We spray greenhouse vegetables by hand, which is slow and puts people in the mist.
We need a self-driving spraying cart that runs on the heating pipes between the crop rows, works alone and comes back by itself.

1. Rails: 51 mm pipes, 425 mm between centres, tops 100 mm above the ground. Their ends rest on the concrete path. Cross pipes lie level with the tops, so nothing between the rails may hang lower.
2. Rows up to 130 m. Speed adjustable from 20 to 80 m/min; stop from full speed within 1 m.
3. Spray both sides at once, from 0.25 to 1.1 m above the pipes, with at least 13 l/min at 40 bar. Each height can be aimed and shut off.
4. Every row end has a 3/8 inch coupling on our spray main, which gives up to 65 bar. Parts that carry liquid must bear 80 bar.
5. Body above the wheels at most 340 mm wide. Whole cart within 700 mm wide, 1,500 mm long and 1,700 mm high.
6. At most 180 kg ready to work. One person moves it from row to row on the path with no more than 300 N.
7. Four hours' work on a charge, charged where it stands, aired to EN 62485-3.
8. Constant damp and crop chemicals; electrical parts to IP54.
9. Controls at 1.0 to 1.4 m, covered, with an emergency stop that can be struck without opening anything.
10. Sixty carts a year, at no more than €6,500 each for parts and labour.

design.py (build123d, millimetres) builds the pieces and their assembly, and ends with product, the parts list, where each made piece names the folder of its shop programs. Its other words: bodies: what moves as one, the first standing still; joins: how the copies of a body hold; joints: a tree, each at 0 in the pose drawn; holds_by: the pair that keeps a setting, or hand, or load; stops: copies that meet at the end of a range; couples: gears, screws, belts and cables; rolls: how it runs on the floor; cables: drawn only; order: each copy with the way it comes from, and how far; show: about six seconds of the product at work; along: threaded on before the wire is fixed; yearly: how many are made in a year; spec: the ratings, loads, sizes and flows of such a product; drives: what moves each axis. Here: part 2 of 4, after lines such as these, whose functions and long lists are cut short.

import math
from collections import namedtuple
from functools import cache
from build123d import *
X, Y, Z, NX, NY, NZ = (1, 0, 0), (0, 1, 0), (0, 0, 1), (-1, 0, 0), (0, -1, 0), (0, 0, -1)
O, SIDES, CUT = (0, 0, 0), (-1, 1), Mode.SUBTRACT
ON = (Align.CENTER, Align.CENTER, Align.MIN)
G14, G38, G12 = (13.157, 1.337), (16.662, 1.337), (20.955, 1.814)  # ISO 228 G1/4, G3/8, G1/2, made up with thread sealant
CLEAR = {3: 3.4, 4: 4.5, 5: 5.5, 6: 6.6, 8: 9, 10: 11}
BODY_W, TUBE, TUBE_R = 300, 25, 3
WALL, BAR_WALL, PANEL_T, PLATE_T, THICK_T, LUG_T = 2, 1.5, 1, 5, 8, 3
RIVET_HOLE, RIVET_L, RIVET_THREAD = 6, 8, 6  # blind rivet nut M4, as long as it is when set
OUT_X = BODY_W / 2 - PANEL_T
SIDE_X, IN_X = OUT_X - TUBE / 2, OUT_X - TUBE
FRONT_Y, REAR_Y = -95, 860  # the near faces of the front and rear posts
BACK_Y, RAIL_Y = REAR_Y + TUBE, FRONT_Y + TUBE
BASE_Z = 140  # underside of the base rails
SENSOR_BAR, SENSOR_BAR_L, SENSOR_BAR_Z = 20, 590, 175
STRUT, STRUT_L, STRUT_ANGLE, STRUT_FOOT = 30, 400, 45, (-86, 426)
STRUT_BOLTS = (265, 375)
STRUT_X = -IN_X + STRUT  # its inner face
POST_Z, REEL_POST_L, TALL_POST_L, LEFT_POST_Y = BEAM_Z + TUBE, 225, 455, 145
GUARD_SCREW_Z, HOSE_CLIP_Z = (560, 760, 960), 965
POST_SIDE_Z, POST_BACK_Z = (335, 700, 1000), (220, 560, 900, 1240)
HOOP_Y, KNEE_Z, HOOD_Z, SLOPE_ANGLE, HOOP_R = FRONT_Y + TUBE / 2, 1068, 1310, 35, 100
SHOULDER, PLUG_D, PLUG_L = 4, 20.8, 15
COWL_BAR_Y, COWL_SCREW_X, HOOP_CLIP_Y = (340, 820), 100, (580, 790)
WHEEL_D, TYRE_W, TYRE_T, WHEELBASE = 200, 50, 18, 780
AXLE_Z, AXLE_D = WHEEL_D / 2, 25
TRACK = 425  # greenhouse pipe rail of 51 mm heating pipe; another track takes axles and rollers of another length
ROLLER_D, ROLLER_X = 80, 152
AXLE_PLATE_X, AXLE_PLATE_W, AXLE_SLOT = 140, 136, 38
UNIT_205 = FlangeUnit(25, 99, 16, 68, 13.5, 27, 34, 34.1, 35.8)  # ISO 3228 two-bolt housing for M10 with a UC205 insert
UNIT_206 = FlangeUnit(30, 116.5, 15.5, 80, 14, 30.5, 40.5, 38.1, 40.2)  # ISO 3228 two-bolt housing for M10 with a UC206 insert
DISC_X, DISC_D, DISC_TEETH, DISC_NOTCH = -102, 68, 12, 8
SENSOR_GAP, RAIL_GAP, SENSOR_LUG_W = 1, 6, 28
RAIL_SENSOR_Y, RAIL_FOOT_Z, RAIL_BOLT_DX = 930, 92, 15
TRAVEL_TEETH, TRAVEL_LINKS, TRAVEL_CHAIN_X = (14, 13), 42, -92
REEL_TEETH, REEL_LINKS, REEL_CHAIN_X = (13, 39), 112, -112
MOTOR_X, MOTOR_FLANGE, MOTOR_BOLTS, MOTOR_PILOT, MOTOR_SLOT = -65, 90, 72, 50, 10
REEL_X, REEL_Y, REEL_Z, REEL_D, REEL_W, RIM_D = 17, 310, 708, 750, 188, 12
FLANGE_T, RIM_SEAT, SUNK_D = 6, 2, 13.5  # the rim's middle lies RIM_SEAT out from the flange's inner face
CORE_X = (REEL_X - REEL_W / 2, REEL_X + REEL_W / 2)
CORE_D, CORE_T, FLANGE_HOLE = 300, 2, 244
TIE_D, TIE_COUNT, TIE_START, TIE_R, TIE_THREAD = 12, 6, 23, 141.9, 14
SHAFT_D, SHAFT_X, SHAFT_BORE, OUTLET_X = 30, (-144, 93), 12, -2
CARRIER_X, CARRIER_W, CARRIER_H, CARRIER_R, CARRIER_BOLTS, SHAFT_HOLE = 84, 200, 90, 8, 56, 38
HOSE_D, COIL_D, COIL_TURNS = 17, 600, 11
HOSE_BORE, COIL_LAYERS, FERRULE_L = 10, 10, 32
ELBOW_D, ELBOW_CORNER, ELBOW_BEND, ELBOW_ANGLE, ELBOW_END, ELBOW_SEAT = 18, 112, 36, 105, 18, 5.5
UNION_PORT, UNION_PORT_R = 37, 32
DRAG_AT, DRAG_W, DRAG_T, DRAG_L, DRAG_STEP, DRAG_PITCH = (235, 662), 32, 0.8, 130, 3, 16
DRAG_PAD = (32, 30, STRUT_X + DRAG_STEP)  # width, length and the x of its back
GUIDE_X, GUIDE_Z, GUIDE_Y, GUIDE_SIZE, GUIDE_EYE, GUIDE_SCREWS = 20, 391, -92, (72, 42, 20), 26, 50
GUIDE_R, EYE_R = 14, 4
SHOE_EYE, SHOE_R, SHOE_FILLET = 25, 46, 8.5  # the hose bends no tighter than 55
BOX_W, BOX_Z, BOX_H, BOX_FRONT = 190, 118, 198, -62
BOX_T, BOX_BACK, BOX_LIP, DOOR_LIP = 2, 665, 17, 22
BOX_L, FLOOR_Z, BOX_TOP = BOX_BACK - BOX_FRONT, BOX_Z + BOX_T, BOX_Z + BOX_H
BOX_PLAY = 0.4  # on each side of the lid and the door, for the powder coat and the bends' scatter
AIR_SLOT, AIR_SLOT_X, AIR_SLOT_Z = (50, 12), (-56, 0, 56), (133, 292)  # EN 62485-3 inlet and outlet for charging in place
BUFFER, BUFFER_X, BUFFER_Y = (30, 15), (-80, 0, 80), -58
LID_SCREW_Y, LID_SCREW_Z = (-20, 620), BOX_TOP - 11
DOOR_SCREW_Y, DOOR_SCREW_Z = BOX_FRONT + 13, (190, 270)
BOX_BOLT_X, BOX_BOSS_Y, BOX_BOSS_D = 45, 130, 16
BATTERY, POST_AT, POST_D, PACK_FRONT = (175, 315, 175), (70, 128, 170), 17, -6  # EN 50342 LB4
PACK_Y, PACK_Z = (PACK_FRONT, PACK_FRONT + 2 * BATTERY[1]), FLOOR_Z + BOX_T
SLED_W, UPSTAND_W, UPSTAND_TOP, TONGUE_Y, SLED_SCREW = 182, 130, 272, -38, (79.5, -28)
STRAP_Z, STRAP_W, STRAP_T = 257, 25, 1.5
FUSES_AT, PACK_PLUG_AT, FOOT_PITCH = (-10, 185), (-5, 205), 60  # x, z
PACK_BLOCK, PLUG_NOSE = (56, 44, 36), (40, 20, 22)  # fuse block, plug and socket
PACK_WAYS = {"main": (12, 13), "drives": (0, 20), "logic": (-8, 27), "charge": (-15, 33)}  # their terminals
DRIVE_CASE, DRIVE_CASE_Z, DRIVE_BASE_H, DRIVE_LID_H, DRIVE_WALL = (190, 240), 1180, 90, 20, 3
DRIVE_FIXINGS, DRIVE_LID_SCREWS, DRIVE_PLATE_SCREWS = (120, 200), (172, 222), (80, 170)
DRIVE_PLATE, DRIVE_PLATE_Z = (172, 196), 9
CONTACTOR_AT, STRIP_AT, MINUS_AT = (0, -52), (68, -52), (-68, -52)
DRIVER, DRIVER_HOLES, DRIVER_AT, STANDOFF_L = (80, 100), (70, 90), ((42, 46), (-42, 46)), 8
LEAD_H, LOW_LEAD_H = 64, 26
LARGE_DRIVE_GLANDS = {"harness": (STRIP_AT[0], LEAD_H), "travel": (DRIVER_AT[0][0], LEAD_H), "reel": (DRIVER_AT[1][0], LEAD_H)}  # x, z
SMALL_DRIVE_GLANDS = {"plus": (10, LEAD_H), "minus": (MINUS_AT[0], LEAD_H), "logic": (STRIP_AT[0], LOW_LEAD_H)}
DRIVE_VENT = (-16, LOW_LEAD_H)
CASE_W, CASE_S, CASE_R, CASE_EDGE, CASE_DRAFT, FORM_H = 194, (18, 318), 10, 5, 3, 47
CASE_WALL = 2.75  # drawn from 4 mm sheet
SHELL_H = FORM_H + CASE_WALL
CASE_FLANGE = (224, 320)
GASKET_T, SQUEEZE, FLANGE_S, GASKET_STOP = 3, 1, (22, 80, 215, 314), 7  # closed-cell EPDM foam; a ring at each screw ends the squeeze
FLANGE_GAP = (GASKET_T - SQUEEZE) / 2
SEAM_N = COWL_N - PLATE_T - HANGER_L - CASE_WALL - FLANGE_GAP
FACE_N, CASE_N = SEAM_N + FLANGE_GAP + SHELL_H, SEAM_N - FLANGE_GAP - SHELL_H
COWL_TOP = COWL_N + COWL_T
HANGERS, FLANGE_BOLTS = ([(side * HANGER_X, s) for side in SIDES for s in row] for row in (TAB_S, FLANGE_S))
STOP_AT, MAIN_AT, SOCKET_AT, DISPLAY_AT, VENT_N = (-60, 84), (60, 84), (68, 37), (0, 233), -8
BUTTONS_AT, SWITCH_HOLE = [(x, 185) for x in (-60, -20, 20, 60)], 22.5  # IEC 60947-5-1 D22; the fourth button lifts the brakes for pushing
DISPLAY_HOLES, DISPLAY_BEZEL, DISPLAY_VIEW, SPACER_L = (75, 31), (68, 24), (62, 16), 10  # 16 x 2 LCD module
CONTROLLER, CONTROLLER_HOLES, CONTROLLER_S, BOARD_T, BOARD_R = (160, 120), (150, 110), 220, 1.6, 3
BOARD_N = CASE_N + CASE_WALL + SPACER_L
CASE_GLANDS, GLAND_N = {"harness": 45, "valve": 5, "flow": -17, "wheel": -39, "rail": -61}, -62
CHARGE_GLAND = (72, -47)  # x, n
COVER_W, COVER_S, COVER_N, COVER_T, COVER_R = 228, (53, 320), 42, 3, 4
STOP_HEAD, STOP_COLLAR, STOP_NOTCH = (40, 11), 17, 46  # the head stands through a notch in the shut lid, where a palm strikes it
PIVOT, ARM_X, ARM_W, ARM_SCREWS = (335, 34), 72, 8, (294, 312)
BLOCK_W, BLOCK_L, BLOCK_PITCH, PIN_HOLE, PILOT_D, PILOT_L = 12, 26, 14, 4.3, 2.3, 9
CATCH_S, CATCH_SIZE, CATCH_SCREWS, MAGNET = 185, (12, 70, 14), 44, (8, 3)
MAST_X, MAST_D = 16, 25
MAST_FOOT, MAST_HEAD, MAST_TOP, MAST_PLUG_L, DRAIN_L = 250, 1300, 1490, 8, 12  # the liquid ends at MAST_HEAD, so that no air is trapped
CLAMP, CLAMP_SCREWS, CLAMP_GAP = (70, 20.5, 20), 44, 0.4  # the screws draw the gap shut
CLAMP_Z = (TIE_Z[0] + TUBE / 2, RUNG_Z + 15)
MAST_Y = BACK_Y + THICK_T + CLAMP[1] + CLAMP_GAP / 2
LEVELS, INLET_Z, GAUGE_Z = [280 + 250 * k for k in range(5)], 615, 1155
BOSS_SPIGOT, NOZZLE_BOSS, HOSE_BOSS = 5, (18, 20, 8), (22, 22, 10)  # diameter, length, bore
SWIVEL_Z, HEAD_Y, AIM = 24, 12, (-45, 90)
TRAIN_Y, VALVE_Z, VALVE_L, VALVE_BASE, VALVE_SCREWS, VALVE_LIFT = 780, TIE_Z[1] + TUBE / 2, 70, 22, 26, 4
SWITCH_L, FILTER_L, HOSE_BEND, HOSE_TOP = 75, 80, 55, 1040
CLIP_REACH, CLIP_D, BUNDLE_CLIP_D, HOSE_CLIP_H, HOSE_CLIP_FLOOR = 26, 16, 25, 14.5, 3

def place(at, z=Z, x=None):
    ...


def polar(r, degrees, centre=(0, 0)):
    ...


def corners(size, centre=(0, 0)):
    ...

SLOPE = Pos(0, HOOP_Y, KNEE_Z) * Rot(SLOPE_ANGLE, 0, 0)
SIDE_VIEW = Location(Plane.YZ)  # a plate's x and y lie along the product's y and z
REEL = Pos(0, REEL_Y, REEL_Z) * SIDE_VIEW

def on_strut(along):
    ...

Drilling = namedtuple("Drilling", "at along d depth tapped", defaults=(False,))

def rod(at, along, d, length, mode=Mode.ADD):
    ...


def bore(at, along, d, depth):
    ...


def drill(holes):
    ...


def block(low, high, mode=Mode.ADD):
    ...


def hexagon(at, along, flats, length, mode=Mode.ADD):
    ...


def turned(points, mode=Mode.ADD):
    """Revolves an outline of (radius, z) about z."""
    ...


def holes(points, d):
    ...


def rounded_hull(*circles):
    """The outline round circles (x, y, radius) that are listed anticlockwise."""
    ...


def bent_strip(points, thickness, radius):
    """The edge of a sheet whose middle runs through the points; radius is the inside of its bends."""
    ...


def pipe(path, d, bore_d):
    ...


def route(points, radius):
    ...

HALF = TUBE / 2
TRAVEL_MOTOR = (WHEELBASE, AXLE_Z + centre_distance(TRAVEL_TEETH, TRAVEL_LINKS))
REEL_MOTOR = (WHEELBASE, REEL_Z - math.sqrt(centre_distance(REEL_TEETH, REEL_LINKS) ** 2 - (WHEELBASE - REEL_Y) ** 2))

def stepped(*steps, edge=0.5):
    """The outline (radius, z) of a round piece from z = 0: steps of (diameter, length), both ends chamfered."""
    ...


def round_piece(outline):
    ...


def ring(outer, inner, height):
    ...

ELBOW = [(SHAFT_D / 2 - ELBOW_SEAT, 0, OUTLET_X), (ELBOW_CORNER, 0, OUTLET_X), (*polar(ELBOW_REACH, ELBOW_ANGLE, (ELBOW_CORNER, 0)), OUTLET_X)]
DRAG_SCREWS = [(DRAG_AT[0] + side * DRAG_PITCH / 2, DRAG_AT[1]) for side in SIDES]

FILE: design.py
def make_left_carrier():
    bolts, ears = [on_strut(along) for along in STRUT_BOLTS], [(REEL_Y + side * UNIT_206.bolts / 2, REEL_Z) for side in SIDES]
    with BuildPart() as part:
        with BuildSketch():
            add(rounded_hull((*bolts[0], 16), (*ears[1], 24), (REEL_Y, REEL_Z, 45), (*bolts[1], 18)))
            holes(bolts, 8)
            holes(ears, CLEAR[10])
            holes([(REEL_Y, REEL_Z)], SHAFT_HOLE)
            holes(DRAG_SCREWS, 4)
        extrude(amount=THICK_T)
    return part.part


def make_right_carrier():
    """Reaches into the reel's core, and leaves room behind it for the rotary union."""
    leg, web = (CARRIER_W - PLATE_T) / 2, CARRIER_X + PLATE_T / 2
    with BuildPart() as part:
        extrude(Plane.XZ * bent_strip([(-leg, OUT_X - 1), (-leg, web), (leg, web), (leg, OUT_X - 1)], PLATE_T, CARRIER_R), CARRIER_H / 2, both=True)
        bore((0, 0, CARRIER_X), Z, SHAFT_HOLE, PLATE_T)
        for side in SIDES:
            bore((side * UNIT_206.bolts / 2, 0, CARRIER_X), Z, CLEAR[10], PLATE_T)
            bore((-CARRIER_W / 2, side * CARRIER_BOLTS / 2, SIDE_X), X, CLEAR[8], CARRIER_W)
    return part.part


PAD_SCREWS = [(side * DRAG_PITCH / 2, DRAG_L - 25) for side in SIDES]


def make_drag_spring():
    """z = 0 lies on the carrier; the leaf runs along y and steps toward the reel's flange."""
    middle = -DRAG_T / 2
    with BuildPart() as part:
        extrude(Plane.YZ * bent_strip([(-10, middle), (35, middle), (65, middle + DRAG_STEP), (DRAG_L - 10, middle + DRAG_STEP)], DRAG_T, 5), DRAG_W / 2, both=True)
        for side in SIDES:
            bore((side * DRAG_PITCH / 2, 0, 0), NZ, CLEAR[4], DRAG_T)
        for x, y in PAD_SCREWS:
            bore((x, y, DRAG_STEP), NZ, CLEAR[3], DRAG_T)
    return part.part


PAD_T = CORE_X[0] - FLANGE_T - DRAG_PAD[2]
PAD_HOLES = [Drilling((x, 0, 0), Z, PILOT_D, PAD_T) for x, _ in PAD_SCREWS]


def make_drag_pad():
    with BuildPart() as part:
        with BuildSketch():
            RectangleRounded(*DRAG_PAD[:2], 6)
        extrude(amount=PAD_T)
        drill(PAD_HOLES)
    return part.part


def make_hose_guide():
    with BuildPart() as part:
        with BuildSketch():
            RectangleRounded(*GUIDE_SIZE[:2], GUIDE_R)
            Circle(GUIDE_EYE / 2, mode=CUT)
        extrude(amount=GUIDE_SIZE[2])
        fillet(edges().filter_by(GeomType.CIRCLE).filter_by(lambda e: abs(e.radius - GUIDE_EYE / 2) < 0.01), EYE_R)
        for side in SIDES:
            bore((side * GUIDE_SCREWS / 2, 0, 0), Z, CLEAR[5], GUIDE_SIZE[2])
    return part.part


SHOE_TOP = SHOE_EYE / 2 + SHOE_R
SHOE_HOLES = [Drilling(O, Y, SHOE_EYE, GUIDE_SIZE[2] + 2 * SHOE_FILLET), *[Drilling((side * GUIDE_SCREWS / 2, 0, 0), Y, CLEAR[5], GUIDE_SIZE[2]) for side in SIDES]]


def make_hose_shoe():
    """Behind the guide bar; the taut hose turns round it from the reel into the guide. The origin lies in the eye, on the lug."""
    half, back = GUIDE_SIZE[1] / 2, GUIDE_SIZE[2]
    with BuildPart() as part:
        with BuildSketch(Plane.YZ):
            with BuildLine():
                Polyline((back + SHOE_R, SHOE_TOP), (back, SHOE_TOP), (back, half), (0, half), (0, -half), (back, -half), (back, SHOE_EYE / 2))
                RadiusArc((back, SHOE_EYE / 2), (back + SHOE_R, SHOE_TOP), -SHOE_R)
            make_face()
            fillet(vertices().filter_by(lambda v: abs(v.X - back) < 0.1 and 0 < v.Y < half + 1), SHOE_FILLET)
            fillet(vertices().group_by(Axis.Y)[-1], 3)
        extrude(amount=GUIDE_SIZE[0] / 2, both=True)
        drill(SHOE_HOLES)
    return part.part


# ================================================================ liquid path
def hose_end(at, along, thread):
    """A crimped swivel fitting whose hexagon seats at the point; along leads into the hose."""
    back = tuple(-Vector(along))
    rod(at, back, thread[0], 12)
    hexagon(at, along, 24 if thread == G12 else 22, 8)
    rod(at, along, 21, FERRULE_L)
    bore(tuple(Vector(at) + Vector(back) * 12), along, HOSE_BORE, 12 + FERRULE_L)


def hose(points, threads):
    path = route(points, HOSE_BEND)
    with BuildPart() as part:
        pipe(path, HOSE_D, HOSE_BORE)
        hose_end(points[0], tuple(path % 0), threads[0])
        hose_end(points[-1], tuple(-(path % 1)), threads[1])
    return part.part


UNION_X, TRAIN_TOP = SHAFT_X[1] + UNION_PORT, VALVE_Z + VALVE_L / 2 + SWITCH_L + FILTER_L
RISER_Y = REEL_Y + CARRIER_W / 2 - HOSE_CLIP_H  # the clip on the hose post keeps the feed hose off the reel's rim
FEED_HOSE = [(UNION_X, REEL_Y, REEL_Z + UNION_PORT_R), (UNION_X, REEL_Y, REEL_Z + 100), (SIDE_X, RISER_Y, HOSE_CLIP_Z - 55), (SIDE_X, RISER_Y, HOSE_TOP),
             (SIDE_X, TRAIN_Y - SIDE_X + MAST_X, HOSE_TOP), (MAST_X, TRAIN_Y, HOSE_TOP), (MAST_X, TRAIN_Y, TRAIN_TOP)]
MAST_HOSE = [(MAST_X, TRAIN_Y, VALVE_Z - VALVE_L / 2), (MAST_X, TRAIN_Y, INLET_Z), (MAST_X, MAST_Y - MAST_D / 2 - HOSE_BOSS[1], INLET_Z)]
TAIL_WAY, TAIL_TURN = (*polar(1, ELBOW_ANGLE), 0), 60
TAIL = tuple(Vector(ELBOW[-1]) + Vector(TAIL_WAY) * HOSE_BOSS[1])


def make_wound_hose():
    """Ten layers of eleven turns as one coil, with the inner end that leads to the shaft; an inner layer's bores are one gap"""
    width, inner, outer = REEL_W - 0.5, (CORE_D + HOSE_D) / 2, (COIL_D - HOSE_D) / 2
    reach = HOSE_BEND * math.tan(math.radians(TAIL_TURN / 2)) + 0.5
    corner = polar(FERRULE_L + reach, ELBOW_ANGLE, TAIL[:2])
    with BuildPart() as part:
        with BuildSketch(Plane.XZ):
            with Locations((CORE_D / 2, REEL_X)):
                Rectangle(outer - CORE_D / 2, width, align=(Align.MIN, Align.CENTER))
            with Locations((outer, REEL_X)):
                with GridLocations(1, width / COIL_TURNS, 1, COIL_TURNS):
                    Circle(HOSE_D / 2)
                    Circle(HOSE_BORE / 2, mode=CUT)
            with Locations(*[(inner + k * (outer - inner) / (COIL_LAYERS - 1), REEL_X) for k in range(COIL_LAYERS - 1)]):
                Rectangle(math.pi * HOSE_BORE**2 / 4 * COIL_TURNS / (REEL_W - HOSE_D), REEL_W - HOSE_D, mode=CUT)
        revolve(axis=Axis.Z)
        pipe(route([TAIL, (*corner, OUTLET_X), (*polar(reach, ELBOW_ANGLE + TAIL_TURN, corner), OUTLET_X)], HOSE_BEND), HOSE_D, HOSE_BORE)
        hose_end(TAIL, TAIL_WAY, G38)
    return part.part


def make_hose_coupling():
    with BuildPart() as part:
        rod(O, Z, 21, 32)
        rod((0, 0, 32), Z, 28, 30)
        rod((0, 0, 62), Z, 18, 20)
        bore(O, Z, HOSE_BORE, 82)
    return part.part


def make_union_rotor():
    with BuildPart() as part:
        rod(O, NZ, G12[0], 13)
        hexagon(O, Z, 24, 8)
        rod(O, Z, 18, 26)
        bore((0, 0, 26), NZ, HOSE_BORE, 39)
    return part.part


def make_union_body():
    with BuildPart() as part:
        rod((0, 0, 8.5), Z, 34, 44.5)
        rod((0, 0, UNION_PORT), Y, 27, UNION_PORT_R)
        bore(O, Z, 18.06, 26.06)
        bore(O, Z, SHAFT_BORE, UNION_PORT + 6)
        bore((0, 0, UNION_PORT), Y, HOSE_BORE, UNION_PORT_R)
        bore((0, UNION_PORT_R, UNION_PORT), NY, G12[0], 14)
    return part.part


def inline_body(length, flats):
    """G1/2 male below z = 0, G1/2 female at the top."""
    rod(O, NZ, G12[0], 12)
    hexagon(O, Z, flats, 10)
    rod(O, Z, flats - 1, length)
    hexagon((0, 0, length), NZ, flats, 18)


def inline_ways(length):
    bore((0, 0, -12), Z, SHAFT_BORE, length + 12)
    bore((0, 0, length), NZ, G12[0], 14)


def make_line_filter():
    with BuildPart() as part:
        inline_body(FILTER_L, 30)
        leg = Vector(0, -1, -1).normalized()
        rod((0, 0, 58), tuple(leg), 25, 55)
        hexagon(tuple(Vector(0, 0, 58) + leg * 55), tuple(leg), 24, 9)
        inline_ways(FILTER_L)
    return part.part


FLOW_LEAD = (-42, 0, 56)


def make_flow_switch():
    with BuildPart() as part:
        inline_body(SWITCH_L, 30)
        block((-50, -12, 18), (0, 12, 50))
        rod(FLOW_LEAD, NZ, 11, 8)
        inline_ways(SWITCH_L)
    return part.part


SEAT_X, PLUNGER_L, VALVE_LEAD = 8, 56, (57, 0, 48)
PISTON_D, PISTON_L, PISTON_NOSE, BLEED_D = 24, 15, 3, 0.8


def make_valve_body():
    """Flow runs down z; the piston shuts a seat that faces +x."""
    with BuildPart() as part:
        block((-VALVE_BASE, -20, -VALVE_L / 2), (34, 20, VALVE_L / 2))
        rod(O, X, 18, 82)
        block((38, -18, -18), (76, 18, 18))
        block((43, -14, 18), (71, 14, 40))
        rod(VALVE_LEAD, NZ, 14, 8)
        for side in SIDES:
            bore((0, 0, side * VALVE_L / 2), (0, 0, -side), G12[0], 14)
            bore((-VALVE_BASE, side * VALVE_SCREWS / 2, 0), X, 5, 10)
        bore((0, 0, 8), Z, HOSE_BORE, 20)
        bore((0, 0, 12), X, 8, 16)
        bore((SEAT_X, 0, 0), X, 33, 8.5)
        bore((SEAT_X, 0, 0), NX, 8, 12)
        bore(O, NZ, HOSE_BORE, 30)
        bore((SEAT_X, 0, 0), X, PISTON_D + 0.08, PISTON_NOSE + PISTON_L + VALVE_LIFT)
        bore((SEAT_X, 0, 0), X, 12.08, PLUNGER_L + VALVE_LIFT)
    return part.part


def make_valve_plunger():
    """Servo piston and armature as one. The armature first opens a 1.2 pilot bore through the piston, which vents the room behind it
    faster than the bleed fills it; the line's own pressure then lifts the piston. The pilot is left undrawn"""
    with BuildPart() as part:
        rod((SEAT_X, 0, 0), X, 12, PLUNGER_L)
        rod((SEAT_X + PISTON_NOSE, 0, 0), X, PISTON_D, PISTON_L)
        bore((SEAT_X + PISTON_NOSE, 0, 9), X, BLEED_D, PISTON_L)
    return part.part


MAST_HOLES = [
    *[Drilling((side * MAST_D / 2, 0, z - MAST_FOOT), (-side, 0, 0), NOZZLE_BOSS[2], 8) for z in LEVELS for side in SIDES],
    Drilling((0, MAST_D / 2, GAUGE_Z - MAST_FOOT), NY, NOZZLE_BOSS[2], 8), Drilling((0, -MAST_D / 2, INLET_Z - MAST_FOOT), Y, HOSE_BOSS[2], 8)]
MAST_PLUG = stepped((PLUG_D, MAST_PLUG_L), (MAST_D, SHOULDER), (PLUG_D, MAST_PLUG_L))
DRAIN_BOSS = stepped((MAST_D, DRAIN_L), (PLUG_D, MAST_PLUG_L))


def make_mast():
    with BuildPart() as part:
        add(ring(MAST_D, MAST_D - 2 * WALL, MAST_HEAD - MAST_FOOT))
        drill(MAST_HOLES)
    return part.part


def make_mast_top():
    """The dry end of the mast, for the upper clamp."""
    return ring(MAST_D, MAST_D - 2 * WALL, MAST_TOP - MAST_HEAD - SHOULDER)


def make_mast_plug():
    with BuildPart() as part:
        round_piece(MAST_PLUG)
    return part.part


def make_mast_cap():
    with BuildPart() as part:
        round_piece(stepped((MAST_D, SHOULDER), edge=0.8))
        rod(O, NZ, MAST_D - 2 * WALL, 10)
        bore(O, NZ, MAST_D - 9, 10)
    return part.part


def make_drain_boss():
    """At the mast's foot, to drain it and rod it out."""
    with BuildPart() as part:
        round_piece(DRAIN_BOSS)
        bore(O, Z, G38[0], DRAIN_L + MAST_PLUG_L)
    return part.part


def make_drain_plug():
    with BuildPart() as part:
        rod(O, NZ, G38[0], 12)
        rod(O, Z, 22, 3)
        hexagon((0, 0, 3), Z, 17, 6)
    return part.part


BOSS_THREAD, SADDLE_LAND = 13, 0.8
ELBOW_BOSS = [(r, z - BOSS_SPIGOT) for r, z in stepped((ELBOW_D - 2 * WALL - 0.1, BOSS_SPIGOT), HOSE_BOSS[:2])]
SADDLE = Drilling((-MAST_D / 2, 0, -MAST_D / 2), X, MAST_D, MAST_D)


def saddle_outline(size):
    """z = 0 lies on the mast's crown; the blank reaches down its flanks, and ends in a land for the weld."""
    r = size[0] / 2
    low = round(math.sqrt(MAST_D**2 / 4 - r**2) - MAST_D / 2 + SADDLE_LAND, 1)
    return [(r, low), (r, size[1] - 0.5), (r - 0.5, size[1])]


def boss(outline, size, thread, *saddle):
    with BuildPart() as part:
        round_piece(outline)
        bore((0, 0, outline[0][1]), Z, size[2], size[1] - outline[0][1])
        bore((0, 0, size[1]), NZ, thread[0], BOSS_THREAD)
        drill(saddle)
    return part.part


def make_nozzle_boss():
    return boss(saddle_outline(NOZZLE_BOSS), NOZZLE_BOSS, G14, SADDLE)


def make_inlet_boss():
    return boss(saddle_outline(HOSE_BOSS), HOSE_BOSS, G38, SADDLE)


def make_hose_boss():
    return boss(ELBOW_BOSS, HOSE_BOSS, G38)


CLAMP_HOLES = [Drilling((side * CLAMP_SCREWS / 2, CLAMP_GAP / 2 + CLAMP[1], CLAMP[2] / 2), NY, CLEAR[6], CLAMP[1]) for side in SIDES]


def make_mast_clamp():
    """One half; the origin lies on the mast's axis."""
    with BuildPart() as part:
        with BuildSketch():
            with Locations((0, CLAMP_GAP / 2)):
                RectangleRounded(*CLAMP[:2], 2, align=(Align.CENTER, Align.MIN))
            Circle(MAST_D / 2, mode=CUT)
        extrude(amount=CLAMP[2])
        drill(CLAMP_HOLES)
    return part.part


def make_star_knob():
    with BuildPart() as part:
        with BuildSketch(Plane.XY.offset(12)):
            Circle(20)
            with PolarLocations(23, 7):
                Circle(6, mode=CUT)
        extrude(amount=14)
        rod(O, Z, 18, 12)
        rod(O, NZ, 6, 50)
    return part.part


HEAD_D, HEAD_L, STOP_LUG = 22, 20, (6.5, 5, 30)  # the lug's inner radius, length and angle


def stop_sector(z, start, angle, length, mode=Mode.ADD):
    """A piece of the head's rim; angles run about y from straight down."""
    with BuildSketch(Plane(origin=(0, HEAD_Y - 0.05, z), x_dir=NZ, z_dir=Y) * Rot(0, 0, start) * Rot(90, 0, 0)) as section:
        with Locations((STOP_LUG[0] - 0.2 * (mode == CUT), 0)):
            Rectangle(HEAD_D / 2 - STOP_LUG[0] + (mode == CUT), length, align=Align.MIN)
    revolve(section.sketch, Axis((0, 0, z), Y), angle, mode=mode)


def make_nozzle_body():
    """G1/4 stem with strainer and anti-drip valve, and the hollow pin that the head swivels on."""
    with BuildPart() as part:
        rod(O, NZ, G14[0], 9)
        hexagon(O, Z, 17, 6)
        rod(O, Z, 13, SWIVEL_Z)
        rod((0, HEAD_Y - 0.05, SWIVEL_Z), NY, HEAD_D, 22)
        hexagon((0, -10, SWIVEL_Z), NY, 17, 6)
        rod((0, 0, SWIVEL_Z), Y, 10, HEAD_Y + HEAD_L + 1)
        rod((0, HEAD_Y + HEAD_L + 0.05, SWIVEL_Z), Y, 18, 4)
        stop_sector(SWIVEL_Z, -STOP_LUG[2] / 2, STOP_LUG[2], STOP_LUG[1])
        bore((0, 0, -9), Z, 5.5, SWIVEL_Z + 9)
        bore((0, -3, SWIVEL_Z), Y, 6, HEAD_Y + HEAD_L / 2 + 6)
        bore((0, HEAD_Y + HEAD_L / 2, SWIVEL_Z), Z, 5, 6)
    return part.part


def make_nozzle_head():
    """Swivel head with cap nut and ceramic tip; the origin lies on its axis."""
    middle = HEAD_Y + HEAD_L / 2
    with BuildPart() as part:
        rod((0, HEAD_Y, 0), Y, HEAD_D, HEAD_L)
        rod((0, middle, 0), Z, 14, 20)
        hexagon((0, middle, 20), Z, 19, 12)
        rod((0, middle, 32), Z, 10, 5)
        bore((0, HEAD_Y, 0), Y, 10.06, HEAD_L)
        bore((0, middle, 0), Z, 5.5, 33)
        bore((0, middle, 0), Z, 0.8, 37)
        stop_sector(0, -AIM[1] - STOP_LUG[2] / 2, AIM[1] - AIM[0] + STOP_LUG[2], STOP_LUG[1] + 0.3, CUT)
    return part.part


def make_pressure_gauge():
    with BuildPart() as part:
        rod(O, NZ, G14[0], 9)
        hexagon(O, Z, 17, 12)
        rod((0, 0, 12), Z, 63, 24)
        rod((0, 0, 32), Z, 68, 6)
        bore((0, 0, 38), NZ, 58, 2)
    return part.part


# ================================================================ battery box and power parts
SLED_SCREWS = [(side * SLED_SCREW[0], SLED_SCREW[1]) for side in SIDES]
CLINCH_HOLE, STANDOFF_HOLE = 5.4, 4.2
BOX_SIDE, SIDE_TOP = (BOX_W - BOX_T) / 2, BOX_TOP - 1.5 * BOX_T


def box_side_holes():
    for y in LID_SCREW_Y:
        bore((-BOX_W / 2, y, LID_SCREW_Z), X, CLINCH_HOLE, BOX_W)
    for z in DOOR_SCREW_Z:
        bore((-BOX_W / 2, DOOR_SCREW_Y, z), X, CLEAR[4], BOX_W)
    bore((-BOX_W / 2, BOX_BOSS_Y, BASE_Z + HALF), X, CLEAR[6], BOX_W)


def make_battery_tray():
    """Floor and left side."""
    floor = BOX_Z + BOX_T / 2
    with BuildPart() as part:
        extrude(Plane.XZ.offset(-BOX_FRONT) * bent_strip([(-BOX_SIDE, SIDE_TOP), (-BOX_SIDE, floor), (BOX_W / 2, floor)], BOX_T, BOX_T), BOX_L, Y)
        with BuildSketch(Plane.XY.offset(BOX_Z)):
            with Locations(*SLED_SCREWS):
                Circle(CLINCH_HOLE / 2)
        extrude(amount=BOX_T, mode=CUT)
        box_side_holes()
    return part.part


def make_box_wall():
    """Back and right side; two rows of slots in the back air the batteries, under the lid's lip and over the floor."""
    back, inside = BOX_BACK - BOX_T / 2, BOX_W / 2 - BOX_T
    with BuildPart() as part:
        extrude(Plane.XY.offset(FLOOR_Z) * bent_strip([(0, back), (BOX_SIDE, back), (BOX_SIDE, BOX_FRONT)], BOX_T, BOX_T), SIDE_TOP - FLOOR_Z, Z)
        with BuildSketch(Plane.XZ.offset(-BOX_BACK)):
            with Locations((-inside, FLOOR_Z)):
                Rectangle(2 * inside - 3 * BOX_T, BOX_H - 2 * BOX_T, align=Align.MIN)
            fillet(vertices().group_by(Axis.Y)[0].sort_by(Axis.X)[0], BOX_T)
        extrude(amount=BOX_T)
        for side in SIDES:
            bore((side * BOX_BOLT_X, BOX_BACK, BASE_Z + HALF), NY, CLEAR[6], BOX_T)
        with BuildSketch(Plane.XZ.offset(-BOX_BACK)):
            with Locations(PACK_PLUG_AT):
                RectangleRounded(PLUG_NOSE[0] + 6, PLUG_NOSE[1] + 6, 3)
                with GridLocations(1, FOOT_PITCH, 1, 2):
                    Circle(CLINCH_HOLE / 2)
            with Locations(*[(x, z) for x in AIR_SLOT_X for z in AIR_SLOT_Z]):
                SlotOverall(*AIR_SLOT)
        extrude(amount=BOX_T, mode=CUT)
        box_side_holes()
    return part.part


def make_box_door():
    """The fuses lie right behind it, and the batteries slide out here on their sled, under the front bar."""
    flange, face, low = BOX_W / 2 - 1.5 * BOX_T - BOX_PLAY, BOX_FRONT + BOX_T / 2, FLOOR_Z + BOX_T
    with BuildPart() as part:
        extrude(Plane.XY.offset(low) * bent_strip([(-flange, BOX_FRONT + DOOR_LIP), (-flange, face), (flange, face), (flange, BOX_FRONT + DOOR_LIP)], BOX_T, BOX_T), BOX_TOP - BOX_LIP - 1 - low, Z)
        for z in DOOR_SCREW_Z:
            bore((-BOX_W / 2, DOOR_SCREW_Y, z), X, CLINCH_HOLE, BOX_W)
    return part.part


def make_box_lid():
    """Its four lips shed the reel's drips."""
    flange, top, low = (BOX_W + BOX_T) / 2 + BOX_PLAY, BOX_TOP - BOX_T / 2, BOX_TOP - BOX_LIP
    start, front, back = BOX_FRONT + 2 * BOX_T, BOX_FRONT - BOX_T, BOX_BACK + 1.5 * BOX_T
    with BuildPart() as part:
        extrude(Plane.XZ.offset(-start) * bent_strip([(-flange, low), (-flange, top), (flange, top), (flange, low)], BOX_T, BOX_T), BOX_L - 4 * BOX_T, Y)
        extrude(Plane.YZ * bent_strip([(front, low), (front, top), (back, top), (back, low)], BOX_T, BOX_T), BOX_W / 2 - 2 * BOX_T, both=True)
        for y in LID_SCREW_Y:
            bore((-BOX_W, y, LID_SCREW_Z), X, CLEAR[4], 2 * BOX_W)
    return part.part


BOX_BOSS = stepped((BOX_BOSS_D, IN_X - BOX_W / 2))


def make_box_boss():
    """z = 0 bears on the box."""
    with BuildPart() as part:
        round_piece(BOX_BOSS)
        bore(O, Z, 6, TIE_THREAD)
    return part.part


def make_rubber_buffer():
    with BuildPart() as part:
        rod(O, Z, *BUFFER)
        fillet(edges().group_by(Axis.Z)[-1], 2)
        rod(O, NZ, 6, 10)
    return part.part


def make_battery_sled():
    """Batteries, fuses and plug are wired on it outside the robot; drawing it out by its strap parts the plug. Two tongues are screwed to the floor"""
    front, back, floor, relief = PACK_Y[0] - BOX_T / 2, PACK_Y[1] + BOX_T / 2, FLOOR_Z + BOX_T / 2, 3
    with BuildPart() as part:
        with BuildSketch(Plane.XY.offset(FLOOR_Z)):
            with Locations((0, TONGUE_Y)):
                RectangleRounded(SLED_W, PACK_Y[1] - 2 * BOX_T - TONGUE_Y, 5, align=(Align.CENTER, Align.MIN))
                Rectangle(UPSTAND_W + 2 * relief, PACK_Y[0] + 2 * BOX_T - TONGUE_Y, align=(Align.CENTER, Align.MIN), mode=CUT)
            holes(SLED_SCREWS, CLEAR[5])
        extrude(amount=BOX_T)
        extrude(Plane.YZ * bent_strip([(front, UPSTAND_TOP), (front, floor), (back, floor), (back, UPSTAND_TOP)], BOX_T, BOX_T), UPSTAND_W / 2, both=True)
        fillet(edges().filter_by(Axis.Y).group_by(Axis.Z)[-1], 5)
        for (x, z), y, way in zip((FUSES_AT, PACK_PLUG_AT), PACK_Y, (NY, Y)):
            for side in SIDES:
                bore((x, y, z + side * FOOT_PITCH / 2), way, 4, BOX_T)
    return part.part


def make_battery():
    """The boots over its posts are left undrawn"""
    with BuildPart() as part:
        with BuildSketch():
            RectangleRounded(*BATTERY[:2], 5)
        extrude(amount=BATTERY[2])
        chamfer(edges().group_by(Axis.Z)[0], 2.5)
        block((POST_AT[0] - 14, -BATTERY[1], POST_AT[2] - 18), BATTERY, CUT)
        for side in SIDES:
            rod((POST_AT[0], side * POST_AT[1], POST_AT[2]), NZ, POST_D, 18)
    return part.part


def make_battery_strap():
    """A girdle round both batteries and the sled's upstands, with its buckle behind the door."""
    length = 2 * (BATTERY[1] + BOX_T)
    with BuildPart() as part:
        with BuildSketch():
            RectangleRounded(BATTERY[0] + 2 * STRAP_T, length + 2 * STRAP_T, 5 + STRAP_T)
            RectangleRounded(BATTERY[0], length, 5, mode=CUT)
        extrude(amount=STRAP_W / 2, both=True)
        block((-20, -length / 2 - 10, -15), (20, -length / 2, 15))
    return part.part


FOOT_T = 3


def footed(width):
    block((-width / 2, -FOOT_PITCH / 2 - 6, 0), (width / 2, FOOT_PITCH / 2 + 6, FOOT_T))
    for side in SIDES:
        bore((0, side * FOOT_PITCH / 2, 0), Z, CLEAR[4], FOOT_T)


PACK_TERMINALS = {name: (PACK_BLOCK[0] / 2 + 4, y, z) for name, (y, z) in PACK_WAYS.items()}


def pack_block():
    """A footed housing with four sealed terminals toward +x."""
    footed(PACK_BLOCK[0])
    Box(*PACK_BLOCK, align=ON)
    for at in PACK_TERMINALS.values():
        rod(at, NX, 6, 4)


def make_fuse_block():
    with BuildPart() as part:
        pack_block()
        Box(PACK_BLOCK[0] - 6, PACK_BLOCK[1] - 6, PACK_BLOCK[2] + 8, align=ON)
    return part.part


def make_battery_plug():
    with BuildPart() as part:
        pack_block()
        Box(*PLUG_NOSE[:2], PACK_BLOCK[2] + PLUG_NOSE[2], align=ON)
        chamfer(edges().group_by(Axis.Z)[-1], 3)
    return part.part


def make_battery_socket():
    with BuildPart() as part:
        pack_block()
        Box(PLUG_NOSE[0] + 0.4, PLUG_NOSE[1] + 0.4, PLUG_NOSE[2], align=ON, mode=CUT)
    return part.part


# ================================================================ drive case: sealed, high at the mast end
FEET = [(x, y + side * FOOT_PITCH / 2) for x, y in (CONTACTOR_AT, STRIP_AT, MINUS_AT) for side in SIDES]
STANDOFFS = [point for centre in DRIVER_AT for point in corners(DRIVER_HOLES, centre)]
DECK_Z, STRIP_H, INSERT_L = DRIVE_PLATE_Z + BOX_T, 22, 7.5
STUD_H = LEAD_H - DECK_Z + 3
CONTACTOR_STUDS = {"in": (SMALL_DRIVE_GLANDS["plus"][0], -12, STUD_H), "out": (-10, 12, STUD_H), "coil": (16, 14, STUD_H - 8)}


def drive_shell(height):
    """An open shell with a column for the lid's screw in each corner."""
    with BuildSketch() as outside:
        RectangleRounded(*DRIVE_CASE, 8)
    extrude(outside.sketch, height)
    with BuildSketch(Plane.XY.offset(DRIVE_WALL)) as inside:
        RectangleRounded(*[size - 2 * DRIVE_WALL for size in DRIVE_CASE], 8 - DRIVE_WALL)
        with Locations(*corners(DRIVE_CASE)):
            RectangleRounded(30, 30, 5, mode=CUT)
    extrude(inside.sketch, height, mode=CUT)


def make_drive_case():
    with BuildPart() as part:
        drive_shell(DRIVE_BASE_H)
        for x, y in (*corners(DRIVE_FIXINGS), *corners(DRIVE_PLATE_SCREWS)):
            rod((x, y, 0), Z, 12, DRIVE_PLATE_Z)
        for x, y in corners(DRIVE_FIXINGS):
            bore((x, y, 0), Z, 5, INSERT_L)
        for x, y in corners(DRIVE_PLATE_SCREWS):
            bore((x, y, DRIVE_PLATE_Z), NZ, 4, INSERT_L)
        for x, y in corners(DRIVE_LID_SCREWS):
            bore((x, y, DRIVE_BASE_H), NZ, 4, 2 * INSERT_L)
        for d, places in ((16.5, LARGE_DRIVE_GLANDS.values()), (12.5, (*SMALL_DRIVE_GLANDS.values(), DRIVE_VENT))):
            for x, z in places:
                bore((x, -DRIVE_CASE[1] / 2, z), Y, d, DRIVE_WALL)
    return part.part


def make_drive_case_lid():
    """Its foamed-in gasket is left undrawn"""
    with BuildPart() as part:
        drive_shell(DRIVE_LID_H)
        for x, y in corners(DRIVE_LID_SCREWS):
            bore((x, y, 0), Z, CLEAR[4], DRIVE_LID_H)
    return part.part


def make_mounting_plate():
    with BuildPart() as part:
        with BuildSketch():
            RectangleRounded(*DRIVE_PLATE, 5)
            holes(FEET, CLINCH_HOLE)
            holes(STANDOFFS, STANDOFF_HOLE)
            holes(corners(DRIVE_PLATE_SCREWS), CLEAR[4])
        extrude(amount=BOX_T)
    return part.part


def make_contactor():
    with BuildPart() as part:
        footed(46)
        block((-23, -22, 0), (23, 22, STUD_H - 12))
        for name, at in CONTACTOR_STUDS.items():
            rod(at, NZ, 5 if name == "coil" else 10, 14)
    return part.part


def make_minus_post():
    with BuildPart() as part:
        footed(22)
        rod(O, Z, 22, STUD_H - 12)
        rod(O, Z, 10, STUD_H)
    return part.part


def make_terminal_strip():
    with BuildPart() as part:
        footed(22)
        block((-11, -24, 0), (11, 24, STRIP_H))
        with Locations((0, 0, STRIP_H)):
            with GridLocations(12, 7.5, 2, 6):
                Cylinder(2, 6, mode=CUT)
    return part.part


def board(size, pattern):
    with BuildPart() as part:
        with BuildSketch():
            RectangleRounded(*size, BOARD_R)
            holes(corners(pattern), 3.2)
        extrude(amount=BOARD_T)
    return part.part


def make_driver_board():
    return board(DRIVER, DRIVER_HOLES)


def make_controller_board():
    return board(CONTROLLER, CONTROLLER_HOLES)


# ================================================================ control box: x, s, n
CASE_MID, CASE_L = sum(CASE_S) / 2, CASE_S[1] - CASE_S[0]
CATCH_X = -COVER_W / 2 + COVER_T + CATCH_SIZE[0] / 2
CATCH_N, ROOT_R = COWL_TOP + MAGNET[1] + 0.4, 1.5
FLANGE_HOLES = [Drilling((*at, 0), Z, CLEAR[4], CASE_WALL) for at in (*HANGERS, *FLANGE_BOLTS)]


def case_hump(inset, flange=CASE_FLANGE):
    """A shell's outside, or with its wall as inset the form that it is drawn over; z = 0 is the flange's sealing face."""
    root, side = CASE_WALL - inset, inset * (1 - math.tan(math.radians(CASE_DRAFT)))
    with BuildPart() as hump:
        with Locations((0, CASE_MID, root)):
            Box(*flange, 10, align=(Align.CENTER, Align.CENTER, Align.MAX))
        with BuildSketch(Plane.XY.offset(root)):
            with Locations((0, CASE_MID)):
                RectangleRounded(CASE_W - 2 * side, CASE_L - 2 * side, CASE_R - side)
        extrude(amount=FORM_H, taper=CASE_DRAFT)
        fillet(edges().group_by(Axis.Z)[-1], CASE_EDGE - inset)
        fillet(faces().filter_by(Plane.XY).sort_by(Axis.Z)[1].inner_wires()[0].edges(), ROOT_R + inset)
    return hump.part


def case_shell():
    """Box and cover come off one form."""
    add(case_hump(0))
    add(case_hump(CASE_WALL), mode=CUT)
    split(bisect_by=Plane.XY)
    drill(FLANGE_HOLES)

def on_end_wall(x, z, end):
    """A place on the outside of a shell's drafted end wall; end is -1 toward the operator."""
    outward = polar(1, CASE_DRAFT)
    return place((x, CASE_MID + end * (CASE_L / 2 - (z - CASE_WALL) * math.tan(math.radians(CASE_DRAFT))), z), (0, end * outward[0], outward[1]))


def wall_hole(at, d):
    return Drilling(tuple(at.position), tuple(-Plane(at).z_dir), d, CASE_WALL + 0.5)


GLAND_SEATS = {name: on_end_wall(-x, SEAM_N - FLANGE_GAP - GLAND_N, 1) for name, x in CASE_GLANDS.items()}
GLAND_SEATS["charge"] = on_end_wall(-CHARGE_GLAND[0], SEAM_N - FLANGE_GAP - CHARGE_GLAND[1], 1)
VENT_SEAT = on_end_wall(0, VENT_N - SEAM_N - FLANGE_GAP, -1)
BOX_HOLES = [*[wall_hole(at, 16.5 if name == "harness" else 12.5) for name, at in GLAND_SEATS.items()],
             *[Drilling((*at, SHELL_H), NZ, CLEAR[3], CASE_WALL) for at in corners(CONTROLLER_HOLES, (0, CONTROLLER_S))]]
VENT_HOLE = wall_hole(VENT_SEAT, 12.5)


def make_control_box():
    with BuildPart() as part:
        case_shell()
        drill(BOX_HOLES)
    return part.part


def make_control_cover():
    with BuildPart() as part:
        case_shell()
        with BuildSketch(Plane.XY.offset(SHELL_H)):
            with Locations(STOP_AT, MAIN_AT, *BUTTONS_AT):
                Circle(SWITCH_HOLE / 2)
            with Locations(SOCKET_AT):
                Circle(16.5 / 2)
            with Locations(DISPLAY_AT):
                RectangleRounded(*DISPLAY_VIEW, 3)
                with GridLocations(*DISPLAY_HOLES, 2, 2):
                    Circle(CLEAR[3] / 2)
        extrude(amount=-CASE_WALL, mode=CUT)
        drill([VENT_HOLE])
    return part.part


def make_case_gasket():
    with BuildPart() as part:
        with BuildSketch():
            with Locations((0, CASE_MID)):
                RectangleRounded(*CASE_FLANGE, 2)
                RectangleRounded(CASE_W + 2 * ROOT_R, CASE_L + 2 * ROOT_R, CASE_R + ROOT_R, mode=CUT)
            holes([*HANGERS, *FLANGE_BOLTS], GASKET_STOP)
        extrude(amount=GASKET_T)
    return part.part


def make_display_window():
    with BuildPart() as part:
        with BuildSketch():
            RectangleRounded(*DISPLAY_BEZEL, 3)
        extrude(amount=COVER_T)
    return part.part


def make_hinge_block():
    with BuildPart() as part:
        with BuildSketch(Plane.YZ):
            add(rounded_hull((PIVOT[0] - BLOCK_L / 2 + 2, COWL_TOP + 2, 2), (PIVOT[0] + BLOCK_L / 2 - 2, COWL_TOP + 2, 2), (*PIVOT, 7)))
            holes([PIVOT], PIN_HOLE)
        extrude(amount=BLOCK_W / 2, both=True)
        for way in SIDES:
            bore((0, PIVOT[0] + way * BLOCK_PITCH / 2, COWL_TOP), Z, PILOT_D, PILOT_L)
    return part.part


def make_clear_lid():
    skirt, top = (COVER_W - COVER_T) / 2, COVER_N + COVER_T / 2
    with BuildPart() as part:
        extrude(Plane.XZ.offset(-COVER_S[0]) * bent_strip([(-skirt, COWL_TOP), (-skirt, top), (skirt, top), (skirt, COWL_TOP)], COVER_T, COVER_R), COVER_S[1] - COVER_S[0], Y)
        with BuildSketch(Plane.XY.offset(COVER_N)):
            with Locations((STOP_AT[0], COVER_S[0])):
                SlotCenterToCenter(2 * (STOP_AT[1] - COVER_S[0]), STOP_NOTCH, rotation=90)
        extrude(amount=COVER_T, mode=CUT)
        fillet(edges().filter_by(Axis.Z).group_by(Axis.Y)[0].filter_by(lambda e: abs(e.center().X - STOP_AT[0]) < STOP_NOTCH / 2 + 1), 5)
        for side in SIDES:
            for s in ARM_SCREWS:
                bore((side * ARM_X, s, COVER_N), Z, CLEAR[3], COVER_T)
            bore((-COVER_W / 2, CATCH_S + side * CATCH_SCREWS / 2, CATCH_N + CATCH_SIZE[2] / 2), X, CLEAR[3], COVER_T)
    return part.part


def make_hinge_arm():
    with BuildPart() as part:
        with BuildSketch(Plane.YZ):
            with Locations(PIVOT):
                Circle(7)
            with Locations((ARM_SCREWS[0] - 7, COVER_N)):
                Rectangle(PIVOT[0] - ARM_SCREWS[0] + 7, PILOT_L + 2, align=(Align.MIN, Align.MAX))
            holes([PIVOT], PIN_HOLE)
        extrude(amount=ARM_W / 2, both=True)
        for s in ARM_SCREWS:
            bore((0, s, COVER_N), NZ, PILOT_D, PILOT_L)
    return part.part


def make_lid_catch():
    with BuildPart() as part:
        with BuildSketch():
            RectangleRounded(*CATCH_SIZE[:2], 3)
        extrude(amount=CATCH_SIZE[2])
        bore(O, Z, MAGNET[0] + 0.2, MAGNET[1])
        for side in SIDES:
            bore((-CATCH_SIZE[0] / 2, side * CATCH_SCREWS / 2, CATCH_SIZE[2] / 2), X, PILOT_D, PILOT_L)
    return part.part


SWITCH_DEPTH, STEM_D, STEM_L, BUTTON_STROKE, STOP_STROKE, MAIN_TURN = 38, 10, 12, 3, 4, 90
BEZEL_H, STEM_FOOT = 4, 3


def switch_barrel(d, bezel, collar=BEZEL_H):
    rod(O, NZ, d, 16)
    rod(O, NZ, d - 3, SWITCH_DEPTH)
    rod(O, Z, bezel, collar)


def button_body(stroke, collar=BEZEL_H):
    """Its spring and contacts stay undrawn; the stem's foot stops at both ends of its room."""
    with BuildPart() as part:
        switch_barrel(22, 29, collar)
        bore((0, 0, -STEM_L), Z, STEM_D + 0.2, STEM_L + collar)
        bore((0, 0, -STEM_L - stroke), Z, STEM_D + 4.2, stroke + STEM_FOOT)
    return part.part


def button_head(stroke, d, height, edge, collar=BEZEL_H):
    with BuildPart() as part:
        rod((0, 0, collar + stroke + 0.2), Z, d, height)
        fillet(edges().group_by(Axis.Z)[-1], edge)
        rod((0, 0, -STEM_L), Z, STEM_D, STEM_L + collar + stroke + 1)
        rod((0, 0, -STEM_L), Z, STEM_D + 4, STEM_FOOT)
    return part.part


def make_main_switch():
    """The knob's blade swings a quarter turn between two walls."""
    with BuildPart() as part:
        switch_barrel(22, 29)
        bore((0, 0, -STEM_L - 0.1), Z, STEM_D + 0.2, STEM_L + BEZEL_H + 0.1)
        block((-1.5, -1.5, -STEM_L - 0.1), (7.3, 7.3, STEM_FOOT - STEM_L + 0.1), CUT)
    return part.part


def make_main_knob():
    with BuildPart() as part:
        rod((0, 0, BEZEL_H + 0.1), Z, 23, 4)
        block((-3, -11, BEZEL_H + 1), (3, 11, 18))
        fillet(edges().group_by(Axis.Z)[-1], 1.5)
        rod((0, 0, -STEM_L), Z, STEM_D, STEM_L + BEZEL_H + 1)
        block((0, -1.5, -STEM_L), (7, 1.5, STEM_FOOT - STEM_L))
    return part.part


def make_charging_socket():
    with BuildPart() as part:
        switch_barrel(16, 20)
        rod(O, Z, 17, 6)
        fillet(edges().group_by(Axis.Z)[-1], 1.5)
    return part.part


def make_display():
    """z = 0 is the face of its board."""
    with BuildPart() as part:
        with BuildSketch():
            Rectangle(DISPLAY_HOLES[0] + 5, DISPLAY_HOLES[1] + 5)
            holes(corners(DISPLAY_HOLES), 3.2)
        extrude(amount=-BOARD_T)
        Box(*DISPLAY_BEZEL, SPACER_L - COVER_T - 0.5, align=ON)
        block((-20, -9, -10), (20, 9, 0))
    return part.part


# ================================================================ standard parts
@cache
def button_screw(d, length):
    head, high, key = {3: (5.7, 1.65, 2), 4: (7.6, 2.2, 2.5), 5: (9.5, 2.75, 3), 6: (10.5, 3.3, 4)}[d]
    with BuildPart() as part:
        with BuildSketch(Plane.XZ):
            with BuildLine():
                Polyline((0.24 * head, high), (0, high), (0, -length), (d / 2, -length), (d / 2, 0), (head / 2, 0), (head / 2, 0.15 * high))
                RadiusArc((head / 2, 0.15 * high), (0.24 * head, high), -0.55 * head)
            make_face()
        revolve(axis=Axis.Z)
        hexagon((0, 0, high), NZ, key, 0.6 * high, CUT)
    return part.part


def make_flange_screw():
    with BuildPart() as part:
        turned([(0, 0), (SUNK_D / 2, 0), (3, 3 - SUNK_D / 2), (3, -16), (0, -16)])
        hexagon(O, NZ, 4, 2.4, CUT)
    return part.part


def make_thumb_screw():
    with BuildPart() as part:
        round_piece(stepped((16, 3.5)))
        rod(O, NZ, 4, 10)
    return part.part


def make_stud():
    with BuildPart() as part:
        rod(O, Z, 4, 12)
    return part.part


@cache
def hex_bolt(d, length):
    flats, high = {8: (13, 5.3), 10: (16, 6.4)}[d]
    with BuildPart() as part:
        hexagon(O, Z, flats, high)
        rod(O, NZ, d, length)
    return part.part


@cache
def set_screw(d, length):
    with BuildPart() as part:
        turned([(0, 0), (d / 2, 0), (d / 2, 0.6 - length), (d / 2 - 0.6, -length), (0, -length)])
        hexagon(O, NZ, d / 2, 0.39 * length, CUT)
    return part.part


@cache
def tapping_screw(length):
    with BuildPart() as part:
        turned([(0, -length), (0.3, -length), (1.45, 2.3 - length), (1.45, 0), (2.75, 0), (2.75, 1.4), (1.8, 2.4), (0, 2.4)])
        block((-1.4, -0.3, 1.2), (1.4, 0.3, 2.4), CUT)
        block((-0.3, -1.4, 1.2), (0.3, 1.4, 2.4), CUT)
    return part.part


@cache
def nut(d, flats, high, collar=0):
    with BuildPart() as part:
        hexagon(O, Z, flats, high)
        if collar:
            turned([(0, high), (0.47 * flats, high), (0.4 * flats, high + collar), (0, high + collar)])
        bore(O, Z, d, high + collar)
    return part.part


def clinch_nut():
    with BuildPart() as part:
        turned([(2, -0.9), (CLINCH_HOLE / 2, -0.9), (CLINCH_HOLE / 2, 0), (3.95, 0), (3.95, 2), (2, 2)])
    return part.part


def make_magnet():
    with BuildPart() as part:
        round_piece(stepped(MAGNET, edge=0.2))
    return part.part


GROOVE_Z = 22


def make_hinge_pin():
    """z = 0 lies under the head; the groove takes a DIN 6799 clip."""
    with BuildPart() as part:
        round_piece([(r, z - 1.5) for r, z in stepped((7, 1.5), (4, GROOVE_Z), (3.2, 0.7), (4, 2.3), edge=0.4)])
    return part.part


def make_hinge_clip():
    with BuildPart() as part:
        with BuildSketch():
            Circle(3.5)
            Circle(1.6, mode=CUT)
            Rectangle(3.5, 2.8, align=(Align.MIN, Align.CENTER), mode=CUT)
        extrude(amount=0.6)
    return part.part


GLAND_L = {12: 22, 16: 25}


@cache
def gland(d):
    flats, cap, way = {12: (15, 16.7, 6), 16: (19, 21.2, 9.5)}[d]
    with BuildPart() as part:
        turned([(0, -8), (d / 2, -8), (d / 2, 0), (0.36 * cap, 0), (0.36 * cap, 5.5), (cap / 2, 5.5), (cap / 2, GLAND_L[d] - 5), (0.36 * cap, GLAND_L[d]), (0, GLAND_L[d])])
        hexagon(O, Z, flats, 3.5)
        bore((0, 0, -8), Z, way, GLAND_L[d] + 8)
    return part.part


def make_rivet_nut():
    """z = 0 is the tube's face; without its small sunk head and the bulge that setting raises behind the wall"""
    with BuildPart() as part:
        rod(O, NZ, RIVET_HOLE, RIVET_L)
        bore(O, NZ, CLEAR[4], RIVET_L - RIVET_THREAD)
        bore(O, NZ, 4, RIVET_L)
    return part.part


def make_hose_clip():
    """z = 0 lies on the post; the hose snaps in along y."""
    with BuildPart() as part:
        block((-8, -7, 0), (8, 7, HOSE_CLIP_H))
        rod((0, -7, HOSE_CLIP_H), Y, HOSE_D + 5, 14)
        bore((0, -7, HOSE_CLIP_H), Y, HOSE_D, 14)
        block((-7, -7, HOSE_CLIP_H), (7, 7, 2 * HOSE_CLIP_H), CUT)
        bore((0, 0, HOSE_CLIP_FLOOR), Z, 8.5, HOSE_CLIP_H)
        bore(O, Z, CLEAR[4], HOSE_CLIP_FLOOR)
    return part.part


def make_vent_plug():
    with BuildPart() as part:
        rod(O, NZ, 12, 8)
        hexagon(O, Z, 17, 3)
        rod(O, Z, 16, 7)
        fillet(edges().group_by(Axis.Z)[-1], 2)
    return part.part


def cable_clip(d):
    """z = 0 lies on the post; the loop stands along y, CLIP_REACH from the screw."""
    with BuildPart() as part:
        block((-6, -6, 0), (CLIP_REACH, 6, 2))
        rod((CLIP_REACH, -6, d / 2 + 2), Y, d + 4, 12)
        bore((CLIP_REACH, -6, d / 2 + 2), Y, d, 12)
        bore(O, Z, CLEAR[4], 2)
    return part.part


# ================================================================ where the copies stand
def across(y, z, x=-IN_X):
    return Pos(x, y, z) * SIDE_VIEW


def out(side):
    return (side, 0, 0)


def upright(y):
    """A sheet's x and y along the product's x and z, its thickness from y toward the hose end."""
    return place((0, y, 0), NY, X)


AXLES = [across(y, AXLE_Z, 0) for y in (0, WHEELBASE)]
HUBS = [axle_at * Rot(0, 90 - 90 * side, 0) for axle_at in AXLES for side in SIDES]  # z points outward, the key up
AXLE_UNITS = [hub * Pos(0, 0, AXLE_PLATE_X) * Rot(180, 0, 0) for hub in HUBS]
REEL_UNITS = [REEL * Pos(0, 0, STRUT_X + THICK_T), REEL * Pos(0, 0, CARRIER_X) * Rot(180, 0, 0)]
UNITS = [(at, UNIT_205) for at in AXLE_UNITS] + [(at, UNIT_206) for at in REEL_UNITS]
UNIT_PLATES = [*4 * [PLATE_T], THICK_T, PLATE_T]
MOTORS = [place((MOTOR_X, *centre), NX, Z) for centre in (TRAVEL_MOTOR, REEL_MOTOR)]
TRAVEL_PINION, REEL_PINION = across(*TRAVEL_MOTOR, TRAVEL_CHAIN_X), across(*REEL_MOTOR, REEL_CHAIN_X)
AXLE_SPROCKET, CLUTCH = across(WHEELBASE, AXLE_Z, TRAVEL_CHAIN_X), REEL * Pos(0, 0, REEL_CHAIN_X)
STRUT_AT = place((STRUT_X - STRUT / 2, *STRUT_FOOT), (0, *polar(1, STRUT_ANGLE)), X)
REEL_POSTS = [Pos(-SIDE_X, LEFT_POST_Y, POST_Z), *[Pos(SIDE_X, REEL_Y + side * (CARRIER_W + TUBE) / 2, POST_Z) for side in SIDES]]
TRAVEL_GUARD, HOSE_CLIP = across(WHEELBASE, AXLE_Z, MOTOR_X), place((SIDE_X, REEL_Y + CARRIER_W / 2, HOSE_CLIP_Z), NY)
DRAG = place((STRUT_X, *DRAG_AT), X, NY)
WHEEL_SENSOR = place((DISC_X + LUG_T / 2, DISC_D / 2 + SENSOR_GAP, AXLE_Z), Y)
RAIL_BRACKET = Pos(-TRACK / 2, BACK_Y + SENSOR_BAR, 0)
RAIL_SENSOR = Pos(-TRACK / 2, RAIL_SENSOR_Y, AXLE_Z - ROLLER_D / 2 + RAIL_GAP)
GUIDE, SHOE = place((GUIDE_X, GUIDE_Y + GUIDE_SIZE[2], GUIDE_Z), NY, X), Pos(GUIDE_X, GUIDE_Y + GUIDE_SIZE[2] + LUG_T, GUIDE_Z)
NOZZLE_BOSSES = [place((MAST_X + side * MAST_D / 2, MAST_Y, z), out(side), (0, 0, -side)) for z in LEVELS for side in SIDES]
NOZZLES = [at * Pos(0, 0, NOZZLE_BOSS[1]) for at in NOZZLE_BOSSES]
GAUGE_BOSS, INLET_BOSS = place((MAST_X, MAST_Y + MAST_D / 2, GAUGE_Z), Y, Z), place((MAST_X, MAST_Y - MAST_D / 2, INLET_Z), NY, Z)
REEL_FLANGES = [REEL * Pos(0, 0, x) * Rot(0, 0, TIE_START) * Rot(90 - 90 * side, 0, 0) for x, side in zip(CORE_X, SIDES)]
CLAMP_BOLTS = [place((MAST_X + side * CLAMP_SCREWS / 2, MAST_Y + CLAMP_GAP / 2 + CLAMP[1], z), Y) for z in CLAMP_Z for side in SIDES]
VALVE = Pos(MAST_X, TRAIN_Y, VALVE_Z)
FLOW_SWITCH = VALVE * Pos(0, 0, VALVE_L / 2) * Rot(0, 0, -90)  # the filter's leg points at the left hatch, with room for a cup under it
FACE, CATCH = SLOPE * Pos(0, 0, FACE_N), SLOPE * Pos(CATCH_X, CATCH_S, CATCH_N)
CASE_COVER, CASE_BOX = SLOPE * Pos(0, 0, SEAM_N + FLANGE_GAP), SLOPE * Pos(0, 0, SEAM_N - FLANGE_GAP) * Rot(0, 180, 0)
DISPLAY = FACE * Pos(*DISPLAY_AT, -CASE_WALL - SPACER_L)
SPACERS = [*[SLOPE * Pos(*at, BOARD_N - SPACER_L) for at in corners(CONTROLLER_HOLES, (0, CONTROLLER_S))], *[DISPLAY * Pos(*at) for at in corners(DISPLAY_HOLES)]]
FUSES, PACK_PLUG, PACK_SOCKET = (place((x, y, z), way, X) for (x, z), y, way in ((FUSES_AT, PACK_Y[0] - BOX_T, NY), (PACK_PLUG_AT, PACK_Y[1] + BOX_T, Y), (PACK_PLUG_AT, BOX_BACK, Y)))
PACK_STUDS = [at * Pos(0, side * FOOT_PITCH / 2, -BOX_T) for at in (FUSES, PACK_PLUG) for side in SIDES]
DRIVE = place((0, REAR_Y, DRIVE_CASE_Z), NY, X)
DRIVERS = [Pos(x, y, DRIVE_PLATE_Z + STANDOFF_L) * Rot(0, 0, 180) for x, y in DRIVER_AT]  # in the drive case
UNDER_DRIVE = {name: DRIVE * place((x, -DRIVE_CASE[1] / 2, z), NY) for name, (x, z) in {**LARGE_DRIVE_GLANDS, **SMALL_DRIVE_GLANDS, "vent": DRIVE_VENT}.items()}
BIG_GLANDS = [(UNDER_DRIVE[name], DRIVE_WALL) for name in LARGE_DRIVE_GLANDS] + [(CASE_BOX * GLAND_SEATS["harness"], CASE_WALL)]
SMALL_GLANDS = [(CASE_BOX * at, CASE_WALL) for name, at in GLAND_SEATS.items() if name != "harness"] + [(UNDER_DRIVE[name], DRIVE_WALL) for name in SMALL_DRIVE_GLANDS]
VENTS = [(CASE_COVER * VENT_SEAT, CASE_WALL), (UNDER_DRIVE["vent"], DRIVE_WALL)]
CLIPS = [place((side * IN_X, y, z), out(-side), reach) for side in SIDES for y, z, reach in (*[(BACK_Y - HALF, z, NY) for z in POST_SIDE_Z], *[(y, HOOD_Z, NZ) for y in HOOP_CLIP_Y])]
BUNDLE_CLIP = 6  # the clip that the motors' leads pass too
